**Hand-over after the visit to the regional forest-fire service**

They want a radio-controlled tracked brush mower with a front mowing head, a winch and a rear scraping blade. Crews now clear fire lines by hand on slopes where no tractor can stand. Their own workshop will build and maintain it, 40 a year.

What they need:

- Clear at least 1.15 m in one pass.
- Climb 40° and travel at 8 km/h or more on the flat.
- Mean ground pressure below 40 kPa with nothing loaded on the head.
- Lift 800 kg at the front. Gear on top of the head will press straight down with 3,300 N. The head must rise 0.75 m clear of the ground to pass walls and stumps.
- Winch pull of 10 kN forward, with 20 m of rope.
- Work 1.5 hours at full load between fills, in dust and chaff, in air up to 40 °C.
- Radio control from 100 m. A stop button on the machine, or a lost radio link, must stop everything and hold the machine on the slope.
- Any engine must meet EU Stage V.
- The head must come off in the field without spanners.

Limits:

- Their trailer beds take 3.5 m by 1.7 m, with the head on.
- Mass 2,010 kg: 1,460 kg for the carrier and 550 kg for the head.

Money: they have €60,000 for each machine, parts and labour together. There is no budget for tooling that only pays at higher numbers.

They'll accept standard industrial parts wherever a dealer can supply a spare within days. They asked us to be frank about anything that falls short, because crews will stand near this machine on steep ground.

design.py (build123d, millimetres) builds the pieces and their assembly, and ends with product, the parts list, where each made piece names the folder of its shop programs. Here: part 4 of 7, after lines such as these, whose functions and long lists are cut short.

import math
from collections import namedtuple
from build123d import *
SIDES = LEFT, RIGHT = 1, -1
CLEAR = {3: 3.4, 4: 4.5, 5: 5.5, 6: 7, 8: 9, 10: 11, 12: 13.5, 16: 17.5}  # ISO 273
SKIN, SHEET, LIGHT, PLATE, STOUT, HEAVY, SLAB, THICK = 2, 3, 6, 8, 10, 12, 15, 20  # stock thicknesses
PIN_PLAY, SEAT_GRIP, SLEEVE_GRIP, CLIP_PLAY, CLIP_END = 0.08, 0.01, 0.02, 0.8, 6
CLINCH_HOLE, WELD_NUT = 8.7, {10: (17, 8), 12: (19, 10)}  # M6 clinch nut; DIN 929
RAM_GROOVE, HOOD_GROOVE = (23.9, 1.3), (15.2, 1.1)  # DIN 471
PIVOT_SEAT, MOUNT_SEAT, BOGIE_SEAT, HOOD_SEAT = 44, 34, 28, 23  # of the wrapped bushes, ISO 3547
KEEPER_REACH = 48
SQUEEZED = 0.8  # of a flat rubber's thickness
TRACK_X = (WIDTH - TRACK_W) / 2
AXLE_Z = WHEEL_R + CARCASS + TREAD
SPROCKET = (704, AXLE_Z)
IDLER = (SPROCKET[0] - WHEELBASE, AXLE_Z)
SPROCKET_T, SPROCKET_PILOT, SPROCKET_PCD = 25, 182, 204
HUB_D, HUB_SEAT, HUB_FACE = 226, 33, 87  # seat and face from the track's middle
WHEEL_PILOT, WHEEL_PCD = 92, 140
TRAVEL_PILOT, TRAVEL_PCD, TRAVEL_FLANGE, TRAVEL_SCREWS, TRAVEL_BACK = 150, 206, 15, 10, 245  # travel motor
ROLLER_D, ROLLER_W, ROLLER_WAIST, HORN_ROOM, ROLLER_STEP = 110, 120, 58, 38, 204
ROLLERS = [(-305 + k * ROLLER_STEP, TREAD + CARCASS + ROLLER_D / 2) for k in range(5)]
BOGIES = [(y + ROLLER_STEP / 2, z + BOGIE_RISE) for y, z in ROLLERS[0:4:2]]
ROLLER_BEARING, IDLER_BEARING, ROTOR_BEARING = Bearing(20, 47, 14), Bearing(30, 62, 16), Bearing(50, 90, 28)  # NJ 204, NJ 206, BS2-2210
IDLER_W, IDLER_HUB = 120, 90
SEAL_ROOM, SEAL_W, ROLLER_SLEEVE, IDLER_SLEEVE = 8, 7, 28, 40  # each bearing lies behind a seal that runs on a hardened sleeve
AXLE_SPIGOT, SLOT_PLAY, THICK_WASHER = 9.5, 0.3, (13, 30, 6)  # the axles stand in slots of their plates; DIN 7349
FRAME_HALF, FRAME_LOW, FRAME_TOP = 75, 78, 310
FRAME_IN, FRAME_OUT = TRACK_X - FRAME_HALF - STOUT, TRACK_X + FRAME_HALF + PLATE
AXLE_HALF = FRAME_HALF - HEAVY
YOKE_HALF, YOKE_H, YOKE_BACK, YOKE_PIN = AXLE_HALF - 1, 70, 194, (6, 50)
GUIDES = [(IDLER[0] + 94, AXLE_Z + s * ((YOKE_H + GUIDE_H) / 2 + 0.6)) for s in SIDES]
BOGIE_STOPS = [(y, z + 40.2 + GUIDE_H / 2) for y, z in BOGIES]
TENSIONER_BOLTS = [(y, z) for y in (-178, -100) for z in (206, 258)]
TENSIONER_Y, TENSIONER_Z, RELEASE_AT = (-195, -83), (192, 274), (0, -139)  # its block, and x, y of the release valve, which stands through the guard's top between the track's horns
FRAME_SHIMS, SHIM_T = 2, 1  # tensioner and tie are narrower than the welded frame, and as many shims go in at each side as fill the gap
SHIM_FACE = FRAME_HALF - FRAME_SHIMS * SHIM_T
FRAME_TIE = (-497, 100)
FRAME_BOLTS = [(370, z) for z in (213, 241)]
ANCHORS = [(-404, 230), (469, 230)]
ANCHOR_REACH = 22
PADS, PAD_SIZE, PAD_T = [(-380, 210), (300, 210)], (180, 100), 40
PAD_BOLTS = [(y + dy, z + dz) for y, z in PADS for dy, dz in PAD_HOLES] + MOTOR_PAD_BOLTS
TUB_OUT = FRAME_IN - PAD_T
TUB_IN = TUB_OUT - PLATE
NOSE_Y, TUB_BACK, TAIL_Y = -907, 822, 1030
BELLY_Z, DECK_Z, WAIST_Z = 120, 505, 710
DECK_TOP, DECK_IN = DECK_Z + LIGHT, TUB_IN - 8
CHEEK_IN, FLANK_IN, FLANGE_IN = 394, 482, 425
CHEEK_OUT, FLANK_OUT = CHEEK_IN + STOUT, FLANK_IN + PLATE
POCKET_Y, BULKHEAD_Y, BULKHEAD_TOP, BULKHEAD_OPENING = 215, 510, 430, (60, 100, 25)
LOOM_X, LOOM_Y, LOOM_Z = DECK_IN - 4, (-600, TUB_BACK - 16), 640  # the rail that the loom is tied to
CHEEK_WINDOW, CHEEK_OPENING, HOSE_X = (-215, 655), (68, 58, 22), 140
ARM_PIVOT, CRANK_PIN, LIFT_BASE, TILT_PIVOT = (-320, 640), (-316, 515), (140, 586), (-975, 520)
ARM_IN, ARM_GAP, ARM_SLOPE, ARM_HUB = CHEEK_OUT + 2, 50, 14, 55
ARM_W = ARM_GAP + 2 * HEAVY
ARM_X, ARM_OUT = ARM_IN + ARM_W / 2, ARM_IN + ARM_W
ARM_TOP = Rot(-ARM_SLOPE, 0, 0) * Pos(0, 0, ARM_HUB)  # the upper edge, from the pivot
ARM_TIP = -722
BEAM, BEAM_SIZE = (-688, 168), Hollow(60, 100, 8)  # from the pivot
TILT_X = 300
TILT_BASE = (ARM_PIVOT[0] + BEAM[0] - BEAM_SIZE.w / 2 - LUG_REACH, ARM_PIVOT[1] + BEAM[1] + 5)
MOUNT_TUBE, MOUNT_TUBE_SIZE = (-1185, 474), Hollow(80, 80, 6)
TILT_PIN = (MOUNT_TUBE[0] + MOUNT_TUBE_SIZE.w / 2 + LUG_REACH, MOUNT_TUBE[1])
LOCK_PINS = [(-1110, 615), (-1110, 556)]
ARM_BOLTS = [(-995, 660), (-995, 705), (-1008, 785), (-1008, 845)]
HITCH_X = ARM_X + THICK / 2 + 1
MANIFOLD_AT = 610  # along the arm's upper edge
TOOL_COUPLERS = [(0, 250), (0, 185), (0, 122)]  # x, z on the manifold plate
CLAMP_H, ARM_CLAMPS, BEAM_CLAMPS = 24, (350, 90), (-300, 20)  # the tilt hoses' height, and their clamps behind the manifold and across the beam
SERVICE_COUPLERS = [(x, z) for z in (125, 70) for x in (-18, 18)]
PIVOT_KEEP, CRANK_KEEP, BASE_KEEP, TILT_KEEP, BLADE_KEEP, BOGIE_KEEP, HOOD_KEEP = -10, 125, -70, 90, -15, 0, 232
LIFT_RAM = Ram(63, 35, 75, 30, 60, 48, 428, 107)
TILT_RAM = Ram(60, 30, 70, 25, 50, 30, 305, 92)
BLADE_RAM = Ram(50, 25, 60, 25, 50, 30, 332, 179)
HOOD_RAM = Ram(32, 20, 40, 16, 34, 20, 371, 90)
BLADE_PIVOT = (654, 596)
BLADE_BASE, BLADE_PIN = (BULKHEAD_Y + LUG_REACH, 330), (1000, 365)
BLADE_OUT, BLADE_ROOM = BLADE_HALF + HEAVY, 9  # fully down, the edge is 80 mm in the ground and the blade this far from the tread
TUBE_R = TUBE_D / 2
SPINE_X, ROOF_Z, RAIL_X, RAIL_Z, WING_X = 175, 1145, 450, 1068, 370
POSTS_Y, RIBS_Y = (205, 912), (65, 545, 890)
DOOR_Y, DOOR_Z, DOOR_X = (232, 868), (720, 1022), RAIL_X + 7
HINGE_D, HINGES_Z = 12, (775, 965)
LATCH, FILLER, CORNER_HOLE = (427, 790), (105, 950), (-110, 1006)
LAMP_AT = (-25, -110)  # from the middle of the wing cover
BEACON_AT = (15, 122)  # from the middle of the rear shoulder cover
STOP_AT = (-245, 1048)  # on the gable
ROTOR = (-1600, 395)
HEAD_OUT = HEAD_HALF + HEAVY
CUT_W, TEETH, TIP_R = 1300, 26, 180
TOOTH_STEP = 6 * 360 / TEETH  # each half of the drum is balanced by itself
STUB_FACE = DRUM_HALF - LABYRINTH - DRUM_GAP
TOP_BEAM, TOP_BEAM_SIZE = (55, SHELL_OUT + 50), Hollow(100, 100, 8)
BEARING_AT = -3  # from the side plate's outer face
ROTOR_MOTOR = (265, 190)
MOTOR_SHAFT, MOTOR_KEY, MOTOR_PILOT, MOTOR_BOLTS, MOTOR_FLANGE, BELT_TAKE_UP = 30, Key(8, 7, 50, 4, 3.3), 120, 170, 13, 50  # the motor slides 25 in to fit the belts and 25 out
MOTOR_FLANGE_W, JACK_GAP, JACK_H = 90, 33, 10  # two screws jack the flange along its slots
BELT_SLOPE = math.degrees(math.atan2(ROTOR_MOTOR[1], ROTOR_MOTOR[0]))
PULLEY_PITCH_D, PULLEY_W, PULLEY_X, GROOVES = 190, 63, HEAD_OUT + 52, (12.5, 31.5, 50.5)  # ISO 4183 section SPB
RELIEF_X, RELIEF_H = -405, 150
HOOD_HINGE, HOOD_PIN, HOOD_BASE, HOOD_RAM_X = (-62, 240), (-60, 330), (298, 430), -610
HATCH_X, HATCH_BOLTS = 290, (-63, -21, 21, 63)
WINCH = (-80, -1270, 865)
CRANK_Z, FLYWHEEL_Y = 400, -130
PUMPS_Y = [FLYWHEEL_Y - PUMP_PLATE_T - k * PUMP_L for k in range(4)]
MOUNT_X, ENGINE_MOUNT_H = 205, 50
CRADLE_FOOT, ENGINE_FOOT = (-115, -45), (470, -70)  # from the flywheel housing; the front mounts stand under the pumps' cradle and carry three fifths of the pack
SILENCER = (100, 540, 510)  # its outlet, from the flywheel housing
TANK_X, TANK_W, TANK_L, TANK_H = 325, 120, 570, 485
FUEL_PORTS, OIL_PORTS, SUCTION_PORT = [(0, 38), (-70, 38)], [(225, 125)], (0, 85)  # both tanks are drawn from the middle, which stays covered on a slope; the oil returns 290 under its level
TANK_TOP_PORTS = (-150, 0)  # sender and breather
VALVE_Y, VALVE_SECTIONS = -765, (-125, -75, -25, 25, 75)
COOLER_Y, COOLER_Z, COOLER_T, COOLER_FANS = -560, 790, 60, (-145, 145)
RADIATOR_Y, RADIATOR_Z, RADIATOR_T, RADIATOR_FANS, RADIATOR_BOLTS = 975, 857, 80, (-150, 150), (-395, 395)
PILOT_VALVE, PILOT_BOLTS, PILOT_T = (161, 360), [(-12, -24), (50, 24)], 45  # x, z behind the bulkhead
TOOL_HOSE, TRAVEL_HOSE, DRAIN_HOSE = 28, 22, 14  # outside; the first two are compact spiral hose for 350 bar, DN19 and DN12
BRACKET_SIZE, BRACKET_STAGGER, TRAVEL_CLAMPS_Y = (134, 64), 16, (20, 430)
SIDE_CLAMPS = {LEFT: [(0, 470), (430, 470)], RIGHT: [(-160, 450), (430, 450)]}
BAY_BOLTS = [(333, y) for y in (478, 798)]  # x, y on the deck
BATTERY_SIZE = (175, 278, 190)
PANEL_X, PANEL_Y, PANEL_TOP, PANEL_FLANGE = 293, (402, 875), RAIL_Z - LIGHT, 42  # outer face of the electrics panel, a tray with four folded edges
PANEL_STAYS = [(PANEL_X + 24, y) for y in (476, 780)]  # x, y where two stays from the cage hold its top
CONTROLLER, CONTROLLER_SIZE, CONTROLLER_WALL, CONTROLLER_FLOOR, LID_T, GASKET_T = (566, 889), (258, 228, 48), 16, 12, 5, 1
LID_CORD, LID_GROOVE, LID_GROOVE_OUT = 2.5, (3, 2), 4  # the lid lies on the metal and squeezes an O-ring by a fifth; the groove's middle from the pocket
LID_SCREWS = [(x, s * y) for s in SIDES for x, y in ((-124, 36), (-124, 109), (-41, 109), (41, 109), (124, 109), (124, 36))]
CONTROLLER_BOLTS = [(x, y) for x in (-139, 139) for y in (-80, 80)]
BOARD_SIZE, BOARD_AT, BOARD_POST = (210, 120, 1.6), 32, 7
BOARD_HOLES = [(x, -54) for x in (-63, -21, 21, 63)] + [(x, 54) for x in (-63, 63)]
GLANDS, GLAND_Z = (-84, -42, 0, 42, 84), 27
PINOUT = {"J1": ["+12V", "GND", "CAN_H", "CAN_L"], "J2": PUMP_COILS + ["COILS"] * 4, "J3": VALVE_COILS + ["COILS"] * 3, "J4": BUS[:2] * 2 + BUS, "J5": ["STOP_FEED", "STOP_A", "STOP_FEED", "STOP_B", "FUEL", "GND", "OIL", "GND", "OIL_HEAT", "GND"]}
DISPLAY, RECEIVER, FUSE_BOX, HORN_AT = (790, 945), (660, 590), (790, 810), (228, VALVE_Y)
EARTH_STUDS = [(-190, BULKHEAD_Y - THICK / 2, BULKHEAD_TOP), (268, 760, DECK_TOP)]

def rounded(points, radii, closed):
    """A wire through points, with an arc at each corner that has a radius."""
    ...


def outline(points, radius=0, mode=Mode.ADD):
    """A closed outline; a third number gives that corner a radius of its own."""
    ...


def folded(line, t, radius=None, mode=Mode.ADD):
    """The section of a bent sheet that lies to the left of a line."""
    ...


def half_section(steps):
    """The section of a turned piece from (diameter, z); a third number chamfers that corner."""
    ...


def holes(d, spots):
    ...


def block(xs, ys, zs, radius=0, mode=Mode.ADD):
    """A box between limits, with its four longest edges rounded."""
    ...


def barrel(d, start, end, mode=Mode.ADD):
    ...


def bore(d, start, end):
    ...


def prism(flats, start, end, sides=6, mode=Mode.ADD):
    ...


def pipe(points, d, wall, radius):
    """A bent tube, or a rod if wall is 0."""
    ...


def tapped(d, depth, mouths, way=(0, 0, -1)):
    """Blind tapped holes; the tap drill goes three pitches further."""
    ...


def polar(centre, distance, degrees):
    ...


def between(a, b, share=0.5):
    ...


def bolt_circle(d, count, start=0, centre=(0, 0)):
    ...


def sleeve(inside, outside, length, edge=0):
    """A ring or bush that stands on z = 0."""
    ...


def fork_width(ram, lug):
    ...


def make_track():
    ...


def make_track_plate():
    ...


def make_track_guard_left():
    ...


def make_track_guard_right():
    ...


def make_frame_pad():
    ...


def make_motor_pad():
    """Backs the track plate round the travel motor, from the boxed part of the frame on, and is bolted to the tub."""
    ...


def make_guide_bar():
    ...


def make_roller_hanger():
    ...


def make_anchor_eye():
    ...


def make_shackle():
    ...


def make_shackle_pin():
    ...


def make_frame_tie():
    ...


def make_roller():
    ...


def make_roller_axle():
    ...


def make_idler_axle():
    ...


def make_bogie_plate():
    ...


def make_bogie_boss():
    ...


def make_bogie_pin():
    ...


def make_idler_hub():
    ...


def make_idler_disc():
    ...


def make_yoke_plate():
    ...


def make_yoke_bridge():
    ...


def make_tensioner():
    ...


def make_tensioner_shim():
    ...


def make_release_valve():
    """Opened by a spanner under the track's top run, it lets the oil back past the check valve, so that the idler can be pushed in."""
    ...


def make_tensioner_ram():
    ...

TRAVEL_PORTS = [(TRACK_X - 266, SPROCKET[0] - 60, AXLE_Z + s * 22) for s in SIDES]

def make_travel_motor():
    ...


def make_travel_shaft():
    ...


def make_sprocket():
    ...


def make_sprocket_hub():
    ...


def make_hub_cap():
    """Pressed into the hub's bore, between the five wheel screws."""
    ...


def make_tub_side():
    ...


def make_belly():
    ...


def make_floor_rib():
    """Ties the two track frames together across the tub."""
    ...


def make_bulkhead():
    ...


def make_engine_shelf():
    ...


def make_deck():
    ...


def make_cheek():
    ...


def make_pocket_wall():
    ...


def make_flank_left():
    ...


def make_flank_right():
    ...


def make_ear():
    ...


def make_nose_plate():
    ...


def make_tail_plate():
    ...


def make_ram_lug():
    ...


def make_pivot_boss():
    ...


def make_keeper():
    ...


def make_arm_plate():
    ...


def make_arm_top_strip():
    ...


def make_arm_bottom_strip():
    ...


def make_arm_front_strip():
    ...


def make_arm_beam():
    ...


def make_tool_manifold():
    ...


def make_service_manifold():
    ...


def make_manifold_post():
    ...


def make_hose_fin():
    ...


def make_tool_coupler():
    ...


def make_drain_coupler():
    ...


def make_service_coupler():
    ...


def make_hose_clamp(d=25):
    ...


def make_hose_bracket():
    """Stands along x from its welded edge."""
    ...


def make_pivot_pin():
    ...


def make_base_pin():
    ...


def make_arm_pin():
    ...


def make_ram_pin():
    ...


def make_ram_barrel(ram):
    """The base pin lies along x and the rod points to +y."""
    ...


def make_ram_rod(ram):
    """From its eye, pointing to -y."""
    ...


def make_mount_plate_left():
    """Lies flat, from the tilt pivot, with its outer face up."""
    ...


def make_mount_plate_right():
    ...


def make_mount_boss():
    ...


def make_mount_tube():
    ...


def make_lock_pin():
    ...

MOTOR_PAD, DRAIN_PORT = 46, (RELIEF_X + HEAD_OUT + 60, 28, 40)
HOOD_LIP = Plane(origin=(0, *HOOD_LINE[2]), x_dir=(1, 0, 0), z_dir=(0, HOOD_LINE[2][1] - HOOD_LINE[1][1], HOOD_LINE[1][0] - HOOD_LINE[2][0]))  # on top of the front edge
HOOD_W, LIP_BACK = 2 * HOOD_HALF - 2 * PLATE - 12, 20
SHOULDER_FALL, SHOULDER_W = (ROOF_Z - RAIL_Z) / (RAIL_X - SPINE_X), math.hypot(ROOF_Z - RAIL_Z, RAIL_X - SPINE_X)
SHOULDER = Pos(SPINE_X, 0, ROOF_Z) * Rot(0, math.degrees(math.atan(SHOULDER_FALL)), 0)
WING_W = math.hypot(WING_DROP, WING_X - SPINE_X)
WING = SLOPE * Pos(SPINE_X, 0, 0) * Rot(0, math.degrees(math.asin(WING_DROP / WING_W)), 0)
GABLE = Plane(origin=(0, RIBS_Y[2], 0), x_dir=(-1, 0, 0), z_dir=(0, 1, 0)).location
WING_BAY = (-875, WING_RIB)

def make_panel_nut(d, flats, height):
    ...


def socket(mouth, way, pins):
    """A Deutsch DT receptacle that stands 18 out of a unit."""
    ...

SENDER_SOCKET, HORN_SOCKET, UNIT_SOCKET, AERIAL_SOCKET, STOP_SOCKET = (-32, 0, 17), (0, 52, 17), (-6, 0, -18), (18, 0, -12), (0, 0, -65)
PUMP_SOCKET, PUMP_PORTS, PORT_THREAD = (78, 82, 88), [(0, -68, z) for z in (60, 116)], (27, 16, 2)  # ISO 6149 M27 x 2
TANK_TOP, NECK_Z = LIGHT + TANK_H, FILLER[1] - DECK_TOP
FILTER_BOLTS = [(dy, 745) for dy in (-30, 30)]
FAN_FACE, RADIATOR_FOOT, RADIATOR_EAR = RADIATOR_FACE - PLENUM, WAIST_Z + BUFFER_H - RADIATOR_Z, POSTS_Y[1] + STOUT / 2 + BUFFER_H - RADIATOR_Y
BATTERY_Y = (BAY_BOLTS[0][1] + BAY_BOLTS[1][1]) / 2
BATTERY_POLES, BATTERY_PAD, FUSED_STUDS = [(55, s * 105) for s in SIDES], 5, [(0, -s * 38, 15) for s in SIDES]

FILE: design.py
STRAP_TOP, ISOLATOR_X, ISOLATOR_H = BATTERY_SIZE[2] + SQUEEZED * BATTERY_PAD + SHEET, -56, 92


def make_battery():
    w, length, h = BATTERY_SIZE
    with BuildPart() as battery:
        Box(w, length, h, align=(Align.CENTER, Align.CENTER, Align.MIN))
        fillet(battery.edges(), 6)
        for spot in BATTERY_POLES:
            barrel(24, (*spot, h), (*spot, h + 8))
            barrel(8, (*spot, h), (*spot, h + 26))
    return battery.part


def make_battery_pad():
    with BuildPart() as pad:
        with BuildSketch():
            RectangleRounded(36, BATTERY_SIZE[1] - 40, 4)
        extrude(amount=BATTERY_PAD)
    return pad.part


def make_battery_fuse():
    with BuildPart() as fuse:
        for x, y, z in FUSED_STUDS:
            block((-11, 11), (0, y), (0, 3))
            block((-11, 11), (y - 11, y + 11), (0, z))
            barrel(8, (x, y, z), (x, y, z + 16))
        bore(8.4, (0, 0, 0), (0, 0, 3))
    return fuse.part


def make_isolator_bracket():
    """Holds the isolator in the right door's opening."""
    with BuildPart() as bracket:
        with BuildSketch(Plane.YZ):
            half = [(20, -ISOLATOR_H), (20, -62, 10), (50, -38, 10), (50, 38, 10)]
            outline(half + [(-y, *rest) for y, *rest in half[::-1]])
            holes(56, [(0, 0)])
            holes(6, ISOLATOR_SCREWS)
        extrude(amount=-LIGHT)
    return bracket.part


def make_earth_stud():
    with BuildPart() as stud:
        barrel(18, (0, 0, 0), (0, 0, 8))
        barrel(8, (0, 0, 0), (0, 0, 24))
    return stud.part


def make_battery_strap():
    side, half, top = BATTERY_SIZE[0] / 2 + 1, BATTERY_SIZE[1] / 2 + 1, BATTERY_SIZE[2] + SQUEEZED * BATTERY_PAD
    with BuildPart() as strap:
        with BuildSketch(Plane.YZ.offset(-20)):
            folded([(-half - 40, 0), (-half, 0), (-half, top), (half, top), (half, 0), (half + 40, 0)], SHEET)
        extrude(amount=40)
        with BuildSketch(Plane.XZ.offset(-20)):
            folded([(-side, top - 30), (-side, top), (side, top), (side, top - 30)], SHEET)
        extrude(amount=40)
        for x, y in BAY_BOLTS:
            bore(CLEAR[10], (0, y - BATTERY_Y, 0), (0, y - BATTERY_Y, SHEET))
    return strap.part


UNIT_SCREWS = [(x, y) for x in (-50, 50) for y in (-32, 32)]
ISOLATOR_SCREWS = [(-38, 0), (38, 0)]
LOOM_WINDOW, LOOM_OPENING = (CONTROLLER[0], 690), (234, 68, 22)
PANEL_FOOT, PANEL_SIDES = (440, TUB_BACK - 4), (555, PANEL_TOP - 10)  # the foot's ends in y, and the side flanges' in z


def make_electrics_panel():
    (front, back), inner, edge = PANEL_Y, PANEL_X - SHEET, PANEL_X - SHEET + PANEL_FLANGE
    on = lambda centre, spots: [(centre[0] + u, centre[1] + v) for u, v in spots]
    with BuildPart() as panel:
        with BuildSketch(Plane.XZ.offset(-PANEL_FOOT[0])):
            folded([(edge, PANEL_TOP), (inner, PANEL_TOP), (inner, DECK_TOP), (365, DECK_TOP)], SHEET)
        extrude(amount=PANEL_FOOT[0] - PANEL_FOOT[1])
        with BuildSketch(Plane.XY.offset(PANEL_SIDES[0])):
            folded([(edge, back), (inner, back), (inner, front), (edge, front)], SHEET)
        extrude(amount=PANEL_SIDES[1] - PANEL_SIDES[0])
        with BuildSketch(Plane.YZ.offset(inner)):
            for spot, opening in ((LOOM_WINDOW, LOOM_OPENING), (FUSE_BOX, (84, 74, 6))):
                with Locations(spot):
                    RectangleRounded(*opening)
            for d, spots in ((56, [DISPLAY, RECEIVER]), (CLINCH_HOLE, on(CONTROLLER, CONTROLLER_BOLTS)), *[(CLEAR[5], on(unit, UNIT_SCREWS)) for unit in (DISPLAY, RECEIVER, FUSE_BOX)]):
                with Locations(*spots):
                    Circle(d / 2)
        extrude(amount=SHEET, mode=Mode.SUBTRACT)
        for spot in BAY_BOLTS:
            bore(CLEAR[10], (*spot, DECK_TOP), (*spot, DECK_TOP + SHEET))
        for spot in PANEL_STAYS:
            bore(CLINCH_HOLE, (*spot, PANEL_TOP), (*spot, PANEL_TOP - SHEET))
    return panel.part


def make_panel_stay():
    """Welded to the left hoop; its slot takes up the cage's scatter."""
    root = RAIL_X - TUBE_R - PANEL_STAYS[0][0]
    with BuildPart() as stay:
        with BuildSketch():
            outline([(root, -16), (root, 16), (-16, 16, 8), (-16, -16, 8)])
            SlotCenterToCenter(6, CLEAR[6], mode=Mode.SUBTRACT)
        extrude(amount=LIGHT)
    return stay.part


def panel_unit(w, h, depth):
    block((-w / 2, w / 2), (-h / 2, h / 2), (0, depth))
    for spot in UNIT_SCREWS:
        bore(5, (*spot, 0), (*spot, 10))


def make_display():
    with BuildPart() as display:
        panel_unit(140, 96, 34)
        block((-55, 55), (-33, 33), (33, 34), mode=Mode.SUBTRACT)
        socket(UNIT_SOCKET, (0, 0, -1), 6)
    return display.part


def make_receiver():
    with BuildPart() as receiver:
        panel_unit(130, 110, 55)
        socket(UNIT_SOCKET, (0, 0, -1), 8)
        barrel(6, (*AERIAL_SOCKET[:2], 0), AERIAL_SOCKET)
    return receiver.part


FUSE_SOCKETS, FUSE_STUDS, ISOLATOR_STUDS = [(-27, 14), (0, 14), (27, 14)], [(-20, -24), (20, -24)], [(-15, 0), (15, 0)]


def make_fuse_box():
    with BuildPart() as box:
        panel_unit(124, 90, 58)
        for spot, pins in zip(FUSE_SOCKETS, (12, 6, 6)):
            socket((*spot, -18), (0, 0, -1), pins)
        for spot in FUSE_STUDS:
            barrel(18, (*spot, 0), (*spot, -18))
            barrel(8, (*spot, 0), (*spot, -34))
    return box.part


def make_isolator():
    with BuildPart() as switch:
        block((-46, 46), (-32, 32), (0, 5))
        barrel(54, (0, 0, -40), (0, 0, 18))
        block((-26, 26), (-6, 6), (16, 38), 3)
        for spot in ISOLATOR_STUDS:
            barrel(8, (*spot, -40), (*spot, -58))
        for spot in ISOLATOR_SCREWS:
            bore(CLEAR[6], (*spot, 0), (*spot, 5))
    return switch.part


CONTROLLER_POCKET = (CONTROLLER_SIZE[0] - 2 * CONTROLLER_WALL, CONTROLLER_SIZE[1] - 2 * CONTROLLER_WALL, 11)
CONTROLLER_FLANGE = (CONTROLLER_SIZE[0] + 40, 6)


def round_pocket(distance):
    """Width, height and corner radius of a line so far outside the pocket."""
    w, h, r = CONTROLLER_POCKET
    return w + 2 * distance, h + 2 * distance, r + distance


def make_controller_housing():
    w, h, depth = CONTROLLER_SIZE
    with BuildPart() as housing:
        Box(w, h, depth, align=(Align.CENTER, Align.CENTER, Align.MIN))
        Box(CONTROLLER_FLANGE[0], h, CONTROLLER_FLANGE[1], align=(Align.CENTER, Align.CENTER, Align.MIN))
        with BuildSketch(Plane.XY.offset(CONTROLLER_FLOOR)):
            RectangleRounded(*CONTROLLER_POCKET)
        extrude(amount=depth, mode=Mode.SUBTRACT)
        with BuildSketch(Plane.XY.offset(depth)):
            RectangleRounded(*round_pocket(LID_GROOVE_OUT + LID_GROOVE[0] / 2))
            RectangleRounded(*round_pocket(LID_GROOVE_OUT - LID_GROOVE[0] / 2), mode=Mode.SUBTRACT)
        extrude(amount=-LID_GROOVE[1], mode=Mode.SUBTRACT)
        tapped(4, 10, [(*spot, depth) for spot in LID_SCREWS])
        tapped(3, 7, [(x, y + BOARD_AT, CONTROLLER_FLOOR) for x, y in BOARD_HOLES])
        for spot in CONTROLLER_BOLTS:
            bore(CLEAR[6], (*spot, 0), (*spot, depth))
        for x in GLANDS:  # M20 x 1.5, EN 60423
            bore(20, (x, -h / 2, GLAND_Z), (x, -CONTROLLER_POCKET[1] / 2, GLAND_Z))
    return housing.part


def make_controller_gasket():
    w, h, r = round_pocket(LID_GROOVE_OUT)
    path = rounded([(w / 2, h / 2), (-w / 2, h / 2), (-w / 2, -h / 2), (w / 2, -h / 2)], [r] * 4, True)
    with BuildPart() as gasket:
        with BuildSketch(Plane(origin=path @ 0, z_dir=path % 0)):
            Circle(LID_CORD / 2)
        sweep(path=path)
    return gasket.part


def make_controller_lid():
    with BuildPart() as lid:
        with BuildSketch():
            RectangleRounded(*CONTROLLER_SIZE[:2], 2)
            holes(CLEAR[4], LID_SCREWS)
        extrude(amount=LID_T)
    return lid.part


def make_controller_board():
    with BuildPart() as board:
        with BuildSketch():
            Rectangle(*BOARD_SIZE[:2])
            holes(3.2, BOARD_HOLES)
            holes(3, [(GLANDS[0], -53.4)] + [(x + s * (0.75 * len(pins) - 3.64), -55.4) for x, pins in zip(GLANDS, PINOUT.values()) for s in SIDES][2:])  # the headers' pegs
        extrude(amount=BOARD_SIZE[2])
    return board.part


def make_board_post():
    with BuildPart() as post:
        prism(5.5, (0, 0, 0), (0, 0, BOARD_POST))
        barrel(3, (0, 0, 0), (0, 0, -5))
        bore(3, (0, 0, BOARD_POST), (0, 0, 1.5))
    return post.part


def make_gland(seal):
    with BuildPart() as gland:
        barrel(20, (0, 0, -10), (0, 0, 26))
        prism(24, (0, 0, 0), (0, 0, 5))
        prism(24, (0, 0, 9), (0, 0, 21))
        bore(seal, (0, 0, -10), (0, 0, 26))
    return gland.part


LOOM_RAIL = [(0, LOOM_Y[0], 0), *[(0, y, LOOM_Z - DECK_TOP) for y in LOOM_Y], (0, LOOM_Y[1], 0)]
CROSS_X, CROSS_Y, CROSS_Z = DECK_IN + 6, 470, 560
CROSS_RAIL = [(CROSS_X, 0, 0), *[(s * CROSS_X, 0, CROSS_Z - DECK_TOP) for s in SIDES], (-CROSS_X, 0, 0)]
LOOM_ROD = (8, 0, 20)  # outside, wall, bend radius


def make_loom_rail():
    with BuildPart() as rail:
        pipe(LOOM_RAIL, *LOOM_ROD)
    return rail.part


def make_cross_rail():
    with BuildPart() as rail:
        pipe(CROSS_RAIL, *LOOM_ROD)
    return rail.part


# Standard parts

HEXAGON = {6: (10, 4), 8: (13, 5.3), 10: (16, 6.4), 12: (18, 7.5), 16: (24, 10)}  # across flats, head height
BUTTON = {3: (5.7, 1.65), 4: (7.6, 2.2), 5: (9.5, 2.75), 6: (10.5, 3.3), 8: (14, 4.4)}  # head diameter, height


def screw_size(designation):
    standard, size = designation.split(" M")
    return standard, *map(int, size.split("x"))


def make_screw(designation):
    standard, d, length = screw_size(designation)
    with BuildPart() as screw:
        with BuildSketch(Plane.XZ):
            if standard == "ISO7380":
                head = [(d, 0), (BUTTON[d][0], 0), (BUTTON[d][0], 0.2 * d), (1.35 * d, 0.43 * d), (0.85 * d, BUTTON[d][1])]
            else:
                head = {"ISO4017": [(d, 0)], "ISO4762": [(d, 0), (1.5 * d + (d < 12), 0), (1.5 * d + (d < 12), d, d / 10)]}[standard]
            half_section([(0, -length), (d, -length), *head, (0, head[-1][1])])
        revolve(axis=Axis.Z)
        if standard == "ISO4017":
            prism(HEXAGON[d][0], (0, 0, 0), (0, 0, HEXAGON[d][1]))
        else:
            prism((0.8 if standard == "ISO4762" else 0.63) * d, (0, 0, head[-1][1]), (0, 0, head[-1][1] - 0.35 * d), mode=Mode.SUBTRACT)
    return screw.part


def make_lock_nut(d, hexagon, height):
    with BuildPart() as nut:
        prism(HEXAGON[d][0], (0, 0, 0), (0, 0, hexagon))
        barrel(0.94 * HEXAGON[d][0], (0, 0, hexagon), (0, 0, height))
        bore(d, (0, 0, 0), (0, 0, height))
    return nut.part


def make_jack_nut():
    with BuildPart() as nut:
        prism(HEXAGON[10][0], (0, 0, 0), (0, 0, 8.4))
        bore(10, (0, 0, 0), (0, 0, 8.4))
    return nut.part


def make_clinch_nut():
    with BuildPart() as nut:
        barrel(11, (0, 0, 0), (0, 0, 4))
        barrel(CLINCH_HOLE, (0, 0, 0), (0, 0, -0.9))
        bore(6, (0, 0, -0.9), (0, 0, 4))
    return nut.part


def make_grommet(opening, t):
    """Lines a window in a plate that lies between z = 0 and t."""
    w, h, r = opening
    with BuildPart() as grommet:
        for z, thickness, lip in ((-2, 2, 5), (0, t, 0), (t, 2, 5)):
            with BuildSketch(Plane.XY.offset(z)):
                RectangleRounded(w + 2 * lip, h + 2 * lip, r + lip)
                RectangleRounded(w - 4, h - 4, r - 2, mode=Mode.SUBTRACT)
            extrude(amount=thickness)
    return grommet.part


def race_d(bearing):
    return round(bearing.bore + 0.32 * (bearing.outside - bearing.bore), 1)


def make_inner_ring(bearing):
    return sleeve(bearing.bore, race_d(bearing), bearing.width)


def make_outer_ring(bearing):
    return sleeve(race_d(bearing) + 0.06, bearing.outside, bearing.width)


def make_circlip(groove, outside, t):
    with BuildPart() as clip:
        add(sleeve(groove, outside, t))
        block((0, outside), (-1.5, 1.5), (0, t), mode=Mode.SUBTRACT)
    return clip.part


# Screws from M8 up are class 10.9, and all but those in lock nuts go in with medium-strength thread locker.
SCREWS = {
    "Pad bolt": "ISO4017 M16x40", "Tie bolt": "ISO4017 M12x25", "Axle bolt": "ISO4017 M12x25", "Frame bolt": "ISO4017 M10x16", "Arm bolt": "ISO4017 M10x16", "Tensioner bolt": "ISO4017 M10x25",
    "Travel motor screw": "ISO4762 M10x25", "Wheel screw": "ISO4762 M16x70", "Sprocket screw": "ISO4762 M10x40", "Keeper bolt": "ISO4017 M10x16",
    "Winch bolt": "ISO4017 M10x25", "Fairlead bolt": "ISO4762 M10x16", "Cowl screw": "ISO7380 M6x12", "Blade bolt": "ISO4017 M12x30", "Edge bolt": "ISO4017 M12x25",
    "Knife bolt": "ISO4017 M12x25", "Accessory bolt": "ISO4017 M12x16", "Skid bolt": "ISO4017 M12x20", "Tooth screw": "ISO4762 M16x70", "Housing screw": "ISO4762 M12x30",
    "Cap bolt": "ISO4017 M8x20", "Shaft end bolt": "ISO4017 M12x25", "Rotor motor bolt": "ISO4017 M12x35", "Jack screw": "ISO4017 M10x80", "Relief screw": "ISO4762 M10x80", "Guard bolt": "ISO4017 M10x150",
    "Chain rod bolt": "ISO4017 M10x30", "Chain lug bolt": "ISO4017 M10x55", "Lip screw": "ISO7380 M8x16", "Upright bolt": "ISO4017 M16x25", "Strut bolt": "ISO4017 M12x25", "Strut foot bolt": "ISO4017 M16x35",
    "Push bar bolt": "ISO4017 M12x40", "Cage bolt": "ISO4017 M12x25", "Cover screw": "ISO7380 M6x10", "Panel screw": "ISO7380 M6x10", "Engine bolt": "ISO4017 M12x30",
    "Coupling screw": "ISO4762 M8x25", "Pump plate screw": "ISO4762 M10x40", "Pump screw": "ISO4017 M12x30", "Shield bolt": "ISO4017 M8x12", "Pilot valve screw": "ISO4762 M8x60",
    "Tailpipe bolt": "ISO4017 M8x20", "Cleaner bolt": "ISO4017 M10x20", "Deck bolt": "ISO4017 M10x20", "Valve screw": "ISO4017 M6x16", "Bridge bolt": "ISO4017 M8x12",
    "Cooler bolt": "ISO4017 M8x16", "Fan screw": "ISO4762 M6x16", "Radiator bolt": "ISO4017 M10x20", "Unit screw": "ISO7380 M5x10", "Controller screw": "ISO4762 M6x16",
    "Lid screw": "ISO7380 M4x12", "Board screw": "ISO7380 M3x6", "Cradle screw": "ISO4762 M10x50", "Cradle bolt": "ISO4017 M12x45", "Tank cover bolt": "ISO4017 M8x16",
    "Stay screw": "ISO4017 M6x16", "Air baffle screw": "ISO7380 M6x20",
}

# Placing. Copies on the left come first.

UP, DOWN, FORE, AFT = (0, 0, 1), (0, 0, -1), (0, -1, 0), (0, 1, 0)
FLIP = Rot(180, 0, 0)
PLACES = {}


def placed(name, part, places=(Pos(),)):
    PLACES[name] = list(places)
    return [place * part for place in PLACES[name]]


def screws(name, places):
    return placed(name, make_screw(SCREWS[name]), places)


def facing(origin, way):
    return Plane(origin=origin, x_dir=AFT if way[0] else (1, 0, 0), z_dir=way).location


def outward(x, spots, sides=SIDES):
    return [facing((s * x, *spot), (s, 0, 0)) for s in sides for spot in spots]


def inward(x, spots, sides=SIDES):
    return [facing((s * x, *spot), (-s, 0, 0)) for s in sides for spot in spots]


def both_ends(x, half, spots):
    """Facing away from the middle plane at x: the inner end, then the outer one."""
    return [facing((s * (x + e * half), *spot), (s * e, 0, 0)) for s in SIDES for spot in spots for e in (-1, 1)]


def plates(xs, t, spots=((0, 0),)):
    """For a plate of thickness t whose inner face lies at each x, on both sides."""
    return [Pos(x if s == LEFT else -x - t, *spot) for s in SIDES for spot in spots for x in xs]

def on(frames, spots=((0, 0),), z=0, turn=Pos()):
    return [frame * Pos(*spot, z) * turn for frame in frames for spot in spots]


def within(frame, places):
    return [frame * place for place in places]


def twins(places):
    """The places and their images on the right, for pieces that are symmetric in their own y."""
    image = lambda v: (-v.X, v.Y, v.Z)
    return [*places, *[Plane(origin=image(p.origin), x_dir=image(p.x_dir), z_dir=image(p.z_dir)).location for p in map(Plane, places)]]


def ram_way(base, pin):
    """Turns a cylinder from its base toward its rod pin, with the ports up or forward."""
    return Rot(math.degrees(math.atan2(pin[1] - base[1], pin[0] - base[0])), 0, 0) * Rot(0, 180 * (pin[0] < base[0]), 0)


def fork(x, spot, ram, lug, turn=Pos()):
    return [Pos(x + e * (fork_width(ram, lug) - lug) / 2, *spot) * turn for e in SIDES]


ARM, HEAD, BLADE = (Pos(0, *spot) for spot in (ARM_PIVOT, ROTOR, BLADE_PIVOT))
HOOD = HEAD * Pos(0, *HOOD_HINGE)
HOOD_AXIS, HOOD_RAM_BASE, HOOD_RAM_PIN, MOTOR_AXIS = [(ROTOR[0] + y, ROTOR[1] + z) for y, z in (HOOD_HINGE, HOOD_BASE, HOOD_PIN, ROTOR_MOTOR)]
RAMS = {  # size, where across, base pin, rod pin, and the two bodies
    "Lift": (LIFT_RAM, (ARM_X, -ARM_X), LIFT_BASE, CRANK_PIN, "chassis", "arm"),
    "Tilt": (TILT_RAM, (TILT_X, -TILT_X), TILT_BASE, TILT_PIN, "arm", "head"),
    "Blade": (BLADE_RAM, (0,), BLADE_BASE, BLADE_PIN, "chassis", "blade"),
    "Hood": (HOOD_RAM, (HOOD_RAM_X,), HOOD_RAM_BASE, HOOD_RAM_PIN, "head", "hood"),
}


def ram_part(name, part):
    ram, xs, base, pin = RAMS[name][:4]
    shape, spot = (make_ram_barrel(ram), base) if part == "barrel" else (make_ram_rod(ram), pin)
    return placed(f"{name} cylinder {part}", shape, [Pos(x, *spot) * ram_way(base, pin) for x in xs])


TRACKS = [Pos(s * TRACK_X, 0, 0) for s in SIDES]
WHEELS = outward(TRACK_X, [SPROCKET])
FRAME_FACES = (TRACK_X - FRAME_HALF, TRACK_X + AXLE_HALF)
FRAME_ENDS = ((FRAME_IN + FRAME_OUT) / 2, (FRAME_OUT - FRAME_IN) / 2)
ROLLER_SEATS, IDLER_SEATS = both_ends(TRACK_X, ROLLER_W / 2 - SEAL_ROOM - ROLLER_BEARING.width, ROLLERS), both_ends(TRACK_X, IDLER_W / 2 - SEAL_ROOM - IDLER_BEARING.width, [IDLER])
SHACKLES = [Pos(s * (FRAME_OUT + ANCHOR_REACH), *spot) for s in SIDES for spot in ANCHORS]
ARMS = [Pos(s * ARM_X, *ARM_PIVOT) for s in SIDES]
MANIFOLDS = [arm * ARM_TOP * Pos(0, -MANIFOLD_AT, 0) for arm in ARMS]
TOOL_PORTS, SERVICE_PORTS = ([plate * Pos(x, -PLATE, z) for x, z in spots] for plate, spots in zip(MANIFOLDS, (TOOL_COUPLERS, SERVICE_COUPLERS)))
BEHIND_MANIFOLD = Pos(0, PLATE, 0) * Rot(90, 0, 0)


def kept(x, spots, degrees):
    """Pins that go in from outside (from inside, if x is negative), with their keepers' direction."""
    return [Plane(origin=(s * abs(x), *spot), x_dir=(0, *polar((0, 0), 1, degrees)), z_dir=(s * x, 0, 0)).location for s in SIDES for spot in spots]


KEPT_PINS = {
    "Bogie pin": kept(-FRAME_IN, BOGIES, BOGIE_KEEP),
    "Pivot pin": kept(FLANK_OUT + HEAVY, [ARM_PIVOT], PIVOT_KEEP),
    "Base pin": kept(FLANK_OUT + HEAVY, [LIFT_BASE], BASE_KEEP),
    "Arm pin": kept(ARM_OUT, [CRANK_PIN], CRANK_KEEP) + kept(ARM_OUT, [TILT_PIVOT], TILT_KEEP),
    "Blade pin": kept(BLADE_OUT + SLAB, [BLADE_PIVOT], BLADE_KEEP),
    "Hood pin": kept(HEAD_OUT, [HOOD_AXIS], HOOD_KEEP),
}
KEEPERS = [place for places in KEPT_PINS.values() for place in places]
RAM_GRIP, HOOD_GRIP = fork_width(TILT_RAM, HEAVY), fork_width(HOOD_RAM, PLATE)
RAM_PINS = [*outward(TILT_X + RAM_GRIP / 2, [TILT_BASE]), *outward(TILT_X + RAM_GRIP / 2, [TILT_PIN]), *outward(RAM_GRIP / 2, [BLADE_BASE, BLADE_PIN], [LEFT])]
HOOD_RAM_PINS = outward(HOOD_RAM_X + HOOD_GRIP / 2, [HOOD_RAM_BASE, HOOD_RAM_PIN], [LEFT])
WINCH_AT = Pos(*WINCH)
HOUSINGS = outward(HEAD_OUT, [ROTOR])
STUBS = outward(STUB_FACE, [ROTOR])
PULLEYS = outward(PULLEY_X, [ROTOR, MOTOR_AXIS], [RIGHT])
SHAFT_ENDS = on(HOUSINGS[:1], z=BEARING_AT + ROTOR_BEARING.width) + on(PULLEYS, z=PULLEY_W)
TOOTH_PLACES = [HEAD * Pos((k + 0.5 - TEETH / 2) * CUT_W / TEETH, 0, 0) * Rot(k * TOOTH_STEP + 180 * (k >= TEETH / 2), 0, 0) for k in range(TEETH)]  # half a turn between the two helices cancels their couple
RELIEF = Pos(RELIEF_X, MOTOR_AXIS[0], MOTOR_AXIS[1] + MOTOR_PAD)
WEIGHTS = [TOOTH_PLACES[k] * Pos(x, 0, 0) * Rot(turn, 0, 0) for k, x in ((0, -18), (-1, 18)) for turn in (0, 180)]  # opposite on a true drum; the balancer closes each pair toward the light side
JACKS = [Pos(-HEAD_OUT - JACK_H, *MOTOR_AXIS) * Rot(BELT_SLOPE + 90, 0, 0) * Pos(0, s * MOTOR_BOLTS / 2, MOTOR_FLANGE_W / 2) for s in SIDES]  # where the screws' tips bear
HATCH = HEAD * Pos(HATCH_X, TOP_BEAM[0], TOP_BEAM[1] + TOP_BEAM_SIZE.w / 2)
LIP = HOOD * HOOD_LIP.location * Pos(0, LIP_BACK, 0)
MIDDLE_COVERS, REAR_COVERS = (twins([SHOULDER * Pos(SHOULDER_W / 2, sum(bay) / 2, 0)]) for bay in (RIBS_Y[:2], RIBS_Y[1:]))
WING_COVERS = twins([WING * Pos(WING_W / 2, sum(WING_BAY) / 2, 0)])
TURNED_OVER = Pos(0, 0, SKIN) * FLIP
LAMPS = [WING_COVERS[0] * Pos(*LAMP_AT, SKIN), WING_COVERS[1] * Pos(LAMP_AT[0], -LAMP_AT[1], SKIN) * Rot(0, 0, 180)]
DOMES = twins([REAR_COVERS[0] * Pos(*BEACON_AT, SKIN)])
LATCHES = outward(DOOR_X + 2 * SKIN, [LATCH])
HINGE_AT = (RAIL_X + SHEET + HINGE_D / 2, DOOR_Y[1] + HINGE_D / 2)
HINGES = [Pos(s * HINGE_AT[0], HINGE_AT[1], z) * turn for s in SIDES for z, turn in zip(HINGES_Z, (Pos(), FLIP))]  # their pins face each other, so a door can't jump off
STOP = GABLE * Pos(*STOP_AT, SKIN)
ENGINE = Pos(0, FLYWHEEL_Y, CRANK_Z)
FLYWHEEL = facing((0, FLYWHEEL_Y, CRANK_Z), FORE)
*PUMPS, GEAR_PUMP = [facing((0, y, CRANK_Z), FORE) for y in PUMPS_Y]  # for the rotor, the left track and the right one
ELBOW_WAYS = (-35, 45, 135)
ELBOWS = [Pos((pump * Pos(*spot)).position) * Rot(0, 0, way) for pump, way in zip(PUMPS, ELBOW_WAYS) for spot in PUMP_PORTS]
RISER_X, DRAIN_X = 176, 218
TOOL_BRACKET = Plane(origin=(TUB_IN, -358, 472), x_dir=(-1, 0, 0), z_dir=AFT).location
TRAVEL_BRACKETS = [Plane(origin=(s * (HOSE_X + CLAMP_H), y, BELLY_Z + LIGHT), x_dir=UP, z_dir=(-s, 0, 0)).location for s in SIDES for y in TRAVEL_CLAMPS_Y]
TOOL_CLAMPS = [TOOL_BRACKET * Pos(TUB_IN - RISER_X, -BRACKET_STAGGER, 0) * side * Pos(0, 0, CLAMP_H) for side in (Pos(0, 0, -PLATE) * Rot(0, 180, 0), Pos())]
TRAVEL_CLAMPS = on(TRAVEL_BRACKETS, [(z - BELLY_Z - LIGHT, s * BRACKET_STAGGER) for (x, y, z), s in zip(TRAVEL_PORTS, SIDES)], CLAMP_H)
WALL_CLAMPS = {s: on(inward(TUB_IN - CLAMP_H, spots, [s]), turn=Rot(0, 0, -90)) for s, spots in SIDE_CLAMPS.items()}
PILOT = Pos(PILOT_VALVE[0], BULKHEAD_Y, PILOT_VALVE[1])
SHELVES = [ENGINE * Pos(s * MOUNT_X, y, z - ENGINE_MOUNT_H) * Rot(0, 0, 90 - 90 * s) for s in SIDES for y, z in (CRADLE_FOOT, ENGINE_FOOT)]
EXHAUST = ENGINE * Pos(*SILENCER) * Pos(0, GASKET_T, 0)
TANKS = [Pos(s * TANK_X, FILLER[0], DECK_TOP) * Rot(0, 0, 90 - 90 * s) for s in SIDES]
SIDE_BOSSES = [tank * place for tank, ports in zip(TANKS, (FUEL_PORTS, OIL_PORTS)) for place in outward(TANK_W / 2, ports, [RIGHT])]
TOP_BOSSES = on(TANKS, [(0, y) for y in TANK_TOP_PORTS], TANK_TOP)
DRAIN_BOSSES = on(TANKS, turn=FLIP)
TANK_RING = TANKS[1] * outward(TANK_W / 2, [SUCTION_PORT], [RIGHT])[0]
NECKS = outward(TANK_X + TANK_W / 2 - SHEET, [FILLER])
VALVES = Pos(0, VALVE_Y, DECK_TOP + LIGHT)
COOLER, RADIATOR = Pos(0, COOLER_Y, COOLER_Z), Pos(0, RADIATOR_Y, RADIATOR_Z)
FILTERS = [Pos(s * (CHEEK_IN - SHEET), COOLER_Y + between(*FILTER_BOLTS)[0], FILTER_BOLTS[0][1]) * Rot(0, 0, 90 - 90 * s) for s in SIDES]
FANS = on([COOLER], [(x, 0) for x in COOLER_FANS], COOLER_T) + [RADIATOR * facing((x, FAN_FACE, 0), FORE) for x in RADIATOR_FANS]
BATTERY = Pos(-BAY_BOLTS[0][0], BATTERY_Y, DECK_TOP)
BOX, SCREEN, RADIO, FUSES = outward(PANEL_X, [CONTROLLER, DISPLAY, RECEIVER, FUSE_BOX], [LEFT])
GLAND_SEATS = on([BOX], [(x, -CONTROLLER_SIZE[1] / 2) for x in GLANDS], GLAND_Z, Rot(90, 0, 0))
ISOLATOR = BATTERY * Pos(ISOLATOR_X, 0, STRAP_TOP + ISOLATOR_H)
SWITCH = ISOLATOR * facing((-LIGHT, 0, 0), (-1, 0, 0))
BOARD = BOX * Pos(0, BOARD_AT, CONTROLLER_FLOOR + BOARD_POST)

if __name__ == "__main__":
    assembly = Compound(children=[
        *placed("Belly", make_belly()),  # Belly
        *placed("Tub side", make_tub_side(), plates([TUB_IN], PLATE)),  # Tub side
        *placed("Bulkhead", make_bulkhead(), [Pos(0, BULKHEAD_Y, 0)]),  # Bulkhead
        *placed("Floor rib", make_floor_rib(), [Pos(0, y, 0) for y, z in PADS]),  # Floor rib
        *placed("Engine shelf", make_engine_shelf(), SHELVES),  # Engine shelf
        *placed("Bulkhead grommet", make_grommet(BULKHEAD_OPENING, THICK), [facing((s * HOSE_X, BULKHEAD_Y, AXLE_Z), FORE) for s in SIDES]),  # Bulkhead grommet
        *placed("Hose bracket", make_hose_bracket(), [*TRAVEL_BRACKETS, TOOL_BRACKET]),  # Hose bracket
        *placed("Tool hose clamp", make_hose_clamp(TOOL_HOSE), TOOL_CLAMPS),  # Tool hose clamp
        *placed("Travel hose clamp", make_hose_clamp(TRAVEL_HOSE), TRAVEL_CLAMPS + WALL_CLAMPS[LEFT]),  # Travel hose clamp
        *placed("Drain hose clamp", make_hose_clamp(DRAIN_HOSE), on([TOOL_BRACKET], [(TUB_IN - DRAIN_X, BRACKET_STAGGER)], CLAMP_H) + WALL_CLAMPS[RIGHT]),  # Drain hose clamp
        *placed("Earth stud", make_earth_stud(), [Pos(*spot) for spot in EARTH_STUDS]),  # Earth stud
        *placed("Deck", make_deck(), [Pos(0, 0, DECK_Z), Pos(0, 0, DECK_TOP) * Rot(0, 180, 0)]),  # Deck
        *placed("Cheek", make_cheek(), plates([CHEEK_IN], STOUT)),  # Cheek
        *placed("Hose grommet", make_grommet(CHEEK_OPENING, STOUT), outward(CHEEK_IN, [CHEEK_WINDOW])),  # Hose grommet
        *placed("Pocket wall", make_pocket_wall(), [Pos(s * (CHEEK_IN + FLANK_IN) / 2, POCKET_Y, DECK_TOP) for s in SIDES]),  # Pocket wall
        *placed("Flank left", make_flank_left()),  # Flank left
        *placed("Flank right", make_flank_right()),  # Flank right
        *placed("Ear", make_ear(), plates([FLANK_OUT], HEAVY)),  # Ear
        *placed("Nose plate", make_nose_plate()),  # Nose plate
        *placed("Tail plate", make_tail_plate()),  # Tail plate
        *placed("Loom rail", make_loom_rail(), [Pos(LOOM_X, 0, DECK_TOP)]),  # Loom rail
        *placed("Cross rail", make_cross_rail(), [Pos(0, CROSS_Y, DECK_TOP)]),  # Cross rail
        *placed("Ram lug", make_ram_lug(), fork(0, BLADE_BASE, BLADE_RAM, HEAVY) + [p for spot, turn in ((TILT_BASE, FLIP), (TILT_PIN, Pos())) for s in SIDES for p in fork(s * TILT_X, spot, TILT_RAM, HEAVY, turn)]),  # Ram lug
        *placed("Pivot boss", make_pivot_boss(), outward(BLADE_OUT - 1 - ARM_W, [BLADE_PIVOT]) + outward(ARM_IN, [ARM_PIVOT])),  # Pivot boss
        *placed("Pivot bush", sleeve(40, PIVOT_SEAT, 30), [boss * Pos(0, 0, z) for boss in PLACES["Pivot boss"] for z in (1, ARM_W - 31)]),  # Pivot bush
        *placed("Track plate", make_track_plate(), plates([FRAME_IN], STOUT)),  # Track plate
        *placed("Track guard left", make_track_guard_left(), TRACKS[:1]),  # Track guard left
        *placed("Track guard right", make_track_guard_right(), TRACKS[1:]),  # Track guard right
        *placed("Frame pad", make_frame_pad(), plates([TUB_OUT], PAD_T, PADS)),  # Frame pad
        *placed("Motor pad", make_motor_pad(), plates([TUB_OUT], PAD_T)),  # Motor pad
        *screws("Pad bolt", inward(TUB_IN, PAD_BOLTS)),  # Pad bolt
        *placed("Guide bar", make_guide_bar(), plates(FRAME_FACES, HEAVY, GUIDES + BOGIE_STOPS)),  # Guide bar
        *placed("Roller hanger", make_roller_hanger(), plates(FRAME_FACES, HEAVY, ROLLERS[4:])),  # Roller hanger
        *placed("Anchor eye", make_anchor_eye(), outward(FRAME_OUT, ANCHORS)),  # Anchor eye
        *placed("Shackle", make_shackle(), SHACKLES),  # Shackle
        *placed("Shackle pin", make_shackle_pin(), [place * facing((0, 32, 0), AFT) for place in SHACKLES]),  # Shackle pin
        *placed("Frame tie", make_frame_tie(), outward(TRACK_X, [FRAME_TIE])),  # Frame tie
        *placed("Tie shim", sleeve(13, 19, SHIM_T), [end * Pos(0, 0, k * SHIM_T) for end in both_ends(TRACK_X, SHIM_FACE, [FRAME_TIE]) for k in range(FRAME_SHIMS)]),  # Tie shim
        *screws("Tie bolt", both_ends(*FRAME_ENDS, [FRAME_TIE])),  # Tie bolt
        *screws("Frame bolt", outward(FRAME_OUT, FRAME_BOLTS)),  # Frame bolt
        *placed("Roller", make_roller(), outward(TRACK_X, ROLLERS)),  # Roller
        *placed("Roller axle", make_roller_axle(), outward(TRACK_X, ROLLERS)),  # Roller axle
        *placed("Roller bearing inner", make_inner_ring(ROLLER_BEARING), ROLLER_SEATS),  # Roller bearing inner
        *placed("Roller bearing outer", make_outer_ring(ROLLER_BEARING), ROLLER_SEATS),  # Roller bearing outer
        *placed("Roller spacer", sleeve(ROLLER_BEARING.bore - SLEEVE_GRIP, ROLLER_SLEEVE, AXLE_HALF - ROLLER_W / 2 + SEAL_ROOM), on(ROLLER_SEATS, z=ROLLER_BEARING.width)),  # Roller spacer
        *placed("Roller seal", sleeve(ROLLER_SLEEVE, ROLLER_BEARING.outside, SEAL_W), on(PLACES["Roller spacer"], z=SEAL_ROOM - SEAL_W)),  # Roller seal
        *placed("Axle washer", sleeve(*THICK_WASHER), both_ends(TRACK_X, AXLE_HALF + STOUT, ROLLERS[:4]) + both_ends(TRACK_X, FRAME_HALF, ROLLERS[4:])),  # Axle washer
        *screws("Axle bolt", on(PLACES["Axle washer"], z=THICK_WASHER[2])),  # Axle bolt
        *placed("Bogie plate", make_bogie_plate(), plates((TRACK_X - AXLE_HALF - STOUT, TRACK_X + AXLE_HALF), STOUT, BOGIES)),  # Bogie plate
        *placed("Bogie boss", make_bogie_boss(), outward(TRACK_X, BOGIES)),  # Bogie boss
        *placed("Bogie bush", sleeve(25, BOGIE_SEAT, 25), both_ends(TRACK_X, FRAME_HALF - 25.5, BOGIES)),  # Bogie bush
        *placed("Bogie pin", make_bogie_pin(), KEPT_PINS["Bogie pin"]),  # Bogie pin
        *placed("Idler hub", make_idler_hub(), outward(TRACK_X, [IDLER])),  # Idler hub
        *placed("Idler disc", make_idler_disc(), [hub * Pos(0, 0, e * (HORN_ROOM + SLAB / 2)) for hub in PLACES["Idler hub"] for e in (0, 1, -1)]),  # Idler disc
        *placed("Idler axle", make_idler_axle(), outward(TRACK_X, [IDLER])),  # Idler axle
        *placed("Idler bearing inner", make_inner_ring(IDLER_BEARING), IDLER_SEATS),  # Idler bearing inner
        *placed("Idler bearing outer", make_outer_ring(IDLER_BEARING), IDLER_SEATS),  # Idler bearing outer
        *placed("Idler spacer", sleeve(IDLER_BEARING.bore - SLEEVE_GRIP, IDLER_SLEEVE, YOKE_HALF - IDLER_W / 2 + SEAL_ROOM), on(IDLER_SEATS, z=IDLER_BEARING.width)),  # Idler spacer
        *placed("Idler seal", sleeve(IDLER_SLEEVE, IDLER_BEARING.outside, SEAL_W), on(PLACES["Idler spacer"], z=SEAL_ROOM - SEAL_W)),  # Idler seal
        *placed("Yoke plate", make_yoke_plate(), both_ends(TRACK_X, YOKE_HALF + HEAVY, [IDLER])),  # Yoke plate
        *placed("Yoke pin", sleeve(3.6, *YOKE_PIN), on(PLACES["Yoke plate"], [(0, YOKE_PIN[1] / 2)], -HEAVY / 2, Rot(90, 0, 0))),  # Yoke pin
        *placed("Yoke bridge", make_yoke_bridge(), on(TRACKS, [(0, IDLER[0] + YOKE_BACK)], AXLE_Z)),  # Yoke bridge
        *placed("Tensioner", make_tensioner(), TRACKS),  # Tensioner
        *placed("Tensioner ram", make_tensioner_ram(), PLACES["Yoke bridge"]),  # Tensioner ram
        *placed("Tensioner shim", make_tensioner_shim(), plates([TRACK_X + x + k * SHIM_T for x in (-FRAME_HALF, SHIM_FACE) for k in range(FRAME_SHIMS)], SHIM_T)),  # Tensioner shim
        *placed("Release valve", make_release_valve(), on(TRACKS, [RELEASE_AT], TENSIONER_Z[1])),  # Release valve
        *screws("Tensioner bolt", both_ends(*FRAME_ENDS, TENSIONER_BOLTS)),  # Tensioner bolt
        *placed("Travel motor", make_travel_motor(), WHEELS),  # Travel motor
        *placed("Travel motor shaft", make_travel_shaft(), WHEELS),  # Travel motor shaft
        *screws("Travel motor screw", on(WHEELS, bolt_circle(TRAVEL_PCD, TRAVEL_SCREWS), TRAVEL_FLANGE - FRAME_HALF)),  # Travel motor screw
        *placed("Sprocket", make_sprocket(), WHEELS),  # Sprocket
        *placed("Sprocket hub", make_sprocket_hub(), WHEELS),  # Sprocket hub
        *screws("Sprocket screw", on(WHEELS, bolt_circle(SPROCKET_PCD, 10, 18), -SPROCKET_T / 2, FLIP)),  # Sprocket screw
        *screws("Wheel screw", on(WHEELS, bolt_circle(WHEEL_PCD, 5), HUB_FACE)),  # Wheel screw
        *placed("Hub cap", make_hub_cap(), on(WHEELS, z=HUB_FACE)),  # Hub cap
        *placed("Track", make_track(), on(TRACKS, [(0, SPROCKET[0])], AXLE_Z)),  # Track
        *placed("Arm plate", make_arm_plate(), plates((ARM_IN, ARM_OUT - HEAVY), HEAVY, [ARM_PIVOT])),  # Arm plate
        *screws("Arm bolt", outward(ARM_OUT, ARM_BOLTS)),  # Arm bolt
        *placed("Arm top strip", make_arm_top_strip(), [arm * ARM_TOP for arm in ARMS]),  # Arm top strip
        *placed("Arm bottom strip", make_arm_bottom_strip(), [arm * Pos(0, -250, 18) * Rot(-12.5, 0, 0) for arm in ARMS]),  # Arm bottom strip
        *placed("Arm front strip", make_arm_front_strip(), [arm * Pos(0, ARM_TIP, 222) * Rot(90, 0, 0) for arm in ARMS]),  # Arm front strip
        *placed("Arm beam", make_arm_beam(), [ARM * Pos(0, *BEAM)]),  # Arm beam
        *placed("Tool manifold", make_tool_manifold(), MANIFOLDS[:1]),  # Tool manifold
        *placed("Service manifold", make_service_manifold(), MANIFOLDS[1:]),  # Service manifold
        *placed("Manifold post", make_manifold_post(), [Pos(ARM_OUT - PLATE, *ARM_PIVOT)]),  # Manifold post
        *placed("Hose fin", make_hose_fin(), [Pos(ARM_OUT - LIGHT, *ARM_PIVOT)]),  # Hose fin
        *placed("Tool coupler", make_tool_coupler(), TOOL_PORTS[:2]),  # Tool coupler
        *placed("Tool coupler nut", make_panel_nut(30, 41, 10), on(TOOL_PORTS[:2], turn=BEHIND_MANIFOLD)),  # Tool coupler nut
        *placed("Drain coupler", make_drain_coupler(), TOOL_PORTS[2:]),  # Drain coupler
        *placed("Drain coupler nut", make_panel_nut(24, 32, 8), on(TOOL_PORTS[2:], turn=BEHIND_MANIFOLD)),  # Drain coupler nut
        *placed("Service coupler", make_service_coupler(), SERVICE_PORTS),  # Service coupler
        *placed("Service coupler nut", make_panel_nut(16, 22, 6), on(SERVICE_PORTS, turn=BEHIND_MANIFOLD)),  # Service coupler nut
        *placed("Hose clamp", make_hose_clamp(), on(MANIFOLDS[1:], [(0, y) for y in ARM_CLAMPS], CLAMP_H) + on(PLACES["Arm beam"], [(x, 0) for x in BEAM_CLAMPS], BEAM_SIZE.h / 2 + CLAMP_H, Rot(0, 0, -90))),  # Hose clamp
        *placed("Pivot pin", make_pivot_pin(), KEPT_PINS["Pivot pin"]),  # Pivot pin
        *placed("Base pin", make_base_pin(), KEPT_PINS["Base pin"]),  # Base pin
        *placed("Arm pin", make_arm_pin(), KEPT_PINS["Arm pin"]),  # Arm pin
        *placed("Keeper", make_keeper(), KEEPERS),  # Keeper
        *screws("Keeper bolt", on(KEEPERS, [(0, 0), (KEEPER_REACH, 0)], LIGHT)),  # Keeper bolt
        *ram_part("Lift", "barrel"),  # Lift cylinder barrel
        *ram_part("Lift", "rod"),  # Lift cylinder rod
        *ram_part("Tilt", "barrel"),  # Tilt cylinder barrel
        *ram_part("Tilt", "rod"),  # Tilt cylinder rod
        *ram_part("Blade", "barrel"),  # Blade cylinder barrel
        *ram_part("Blade", "rod"),  # Blade cylinder rod
        *ram_part("Hood", "barrel"),  # Hood cylinder barrel
        *ram_part("Hood", "rod"),  # Hood cylinder rod
        *placed("Ram pin", make_ram_pin(), RAM_PINS),  # Ram pin

        *placed("Ram circlip", make_circlip(RAM_GROOVE[0], 31, 1.2), on(RAM_PINS, z=-RAM_GRIP - CLIP_PLAY - 1.25)),  # Ram circlip
        *placed("Mount plate left", make_mount_plate_left(), outward(ARM_X - THICK / 2, [TILT_PIVOT], [LEFT])),  # Mount plate left
        *placed("Mount plate right", make_mount_plate_right(), on(outward(ARM_X - THICK / 2, [TILT_PIVOT], [RIGHT]), turn=Rot(0, 0, 180))),  # Mount plate right
        *placed("Mount boss", make_mount_boss(), outward(ARM_X - ARM_GAP / 2 + 1, [TILT_PIVOT])),  # Mount boss
        *placed("Mount bush", sleeve(30, MOUNT_SEAT, 40), outward(ARM_X - 20, [TILT_PIVOT])),  # Mount bush
        *placed("Mount tube", make_mount_tube(), [Pos(0, *MOUNT_TUBE)]),  # Mount tube
        *placed("Lock pin", make_lock_pin(), on(outward(HITCH_X + HEAVY, LOCK_PINS), turn=Rot(0, 0, 90))),  # Lock pin
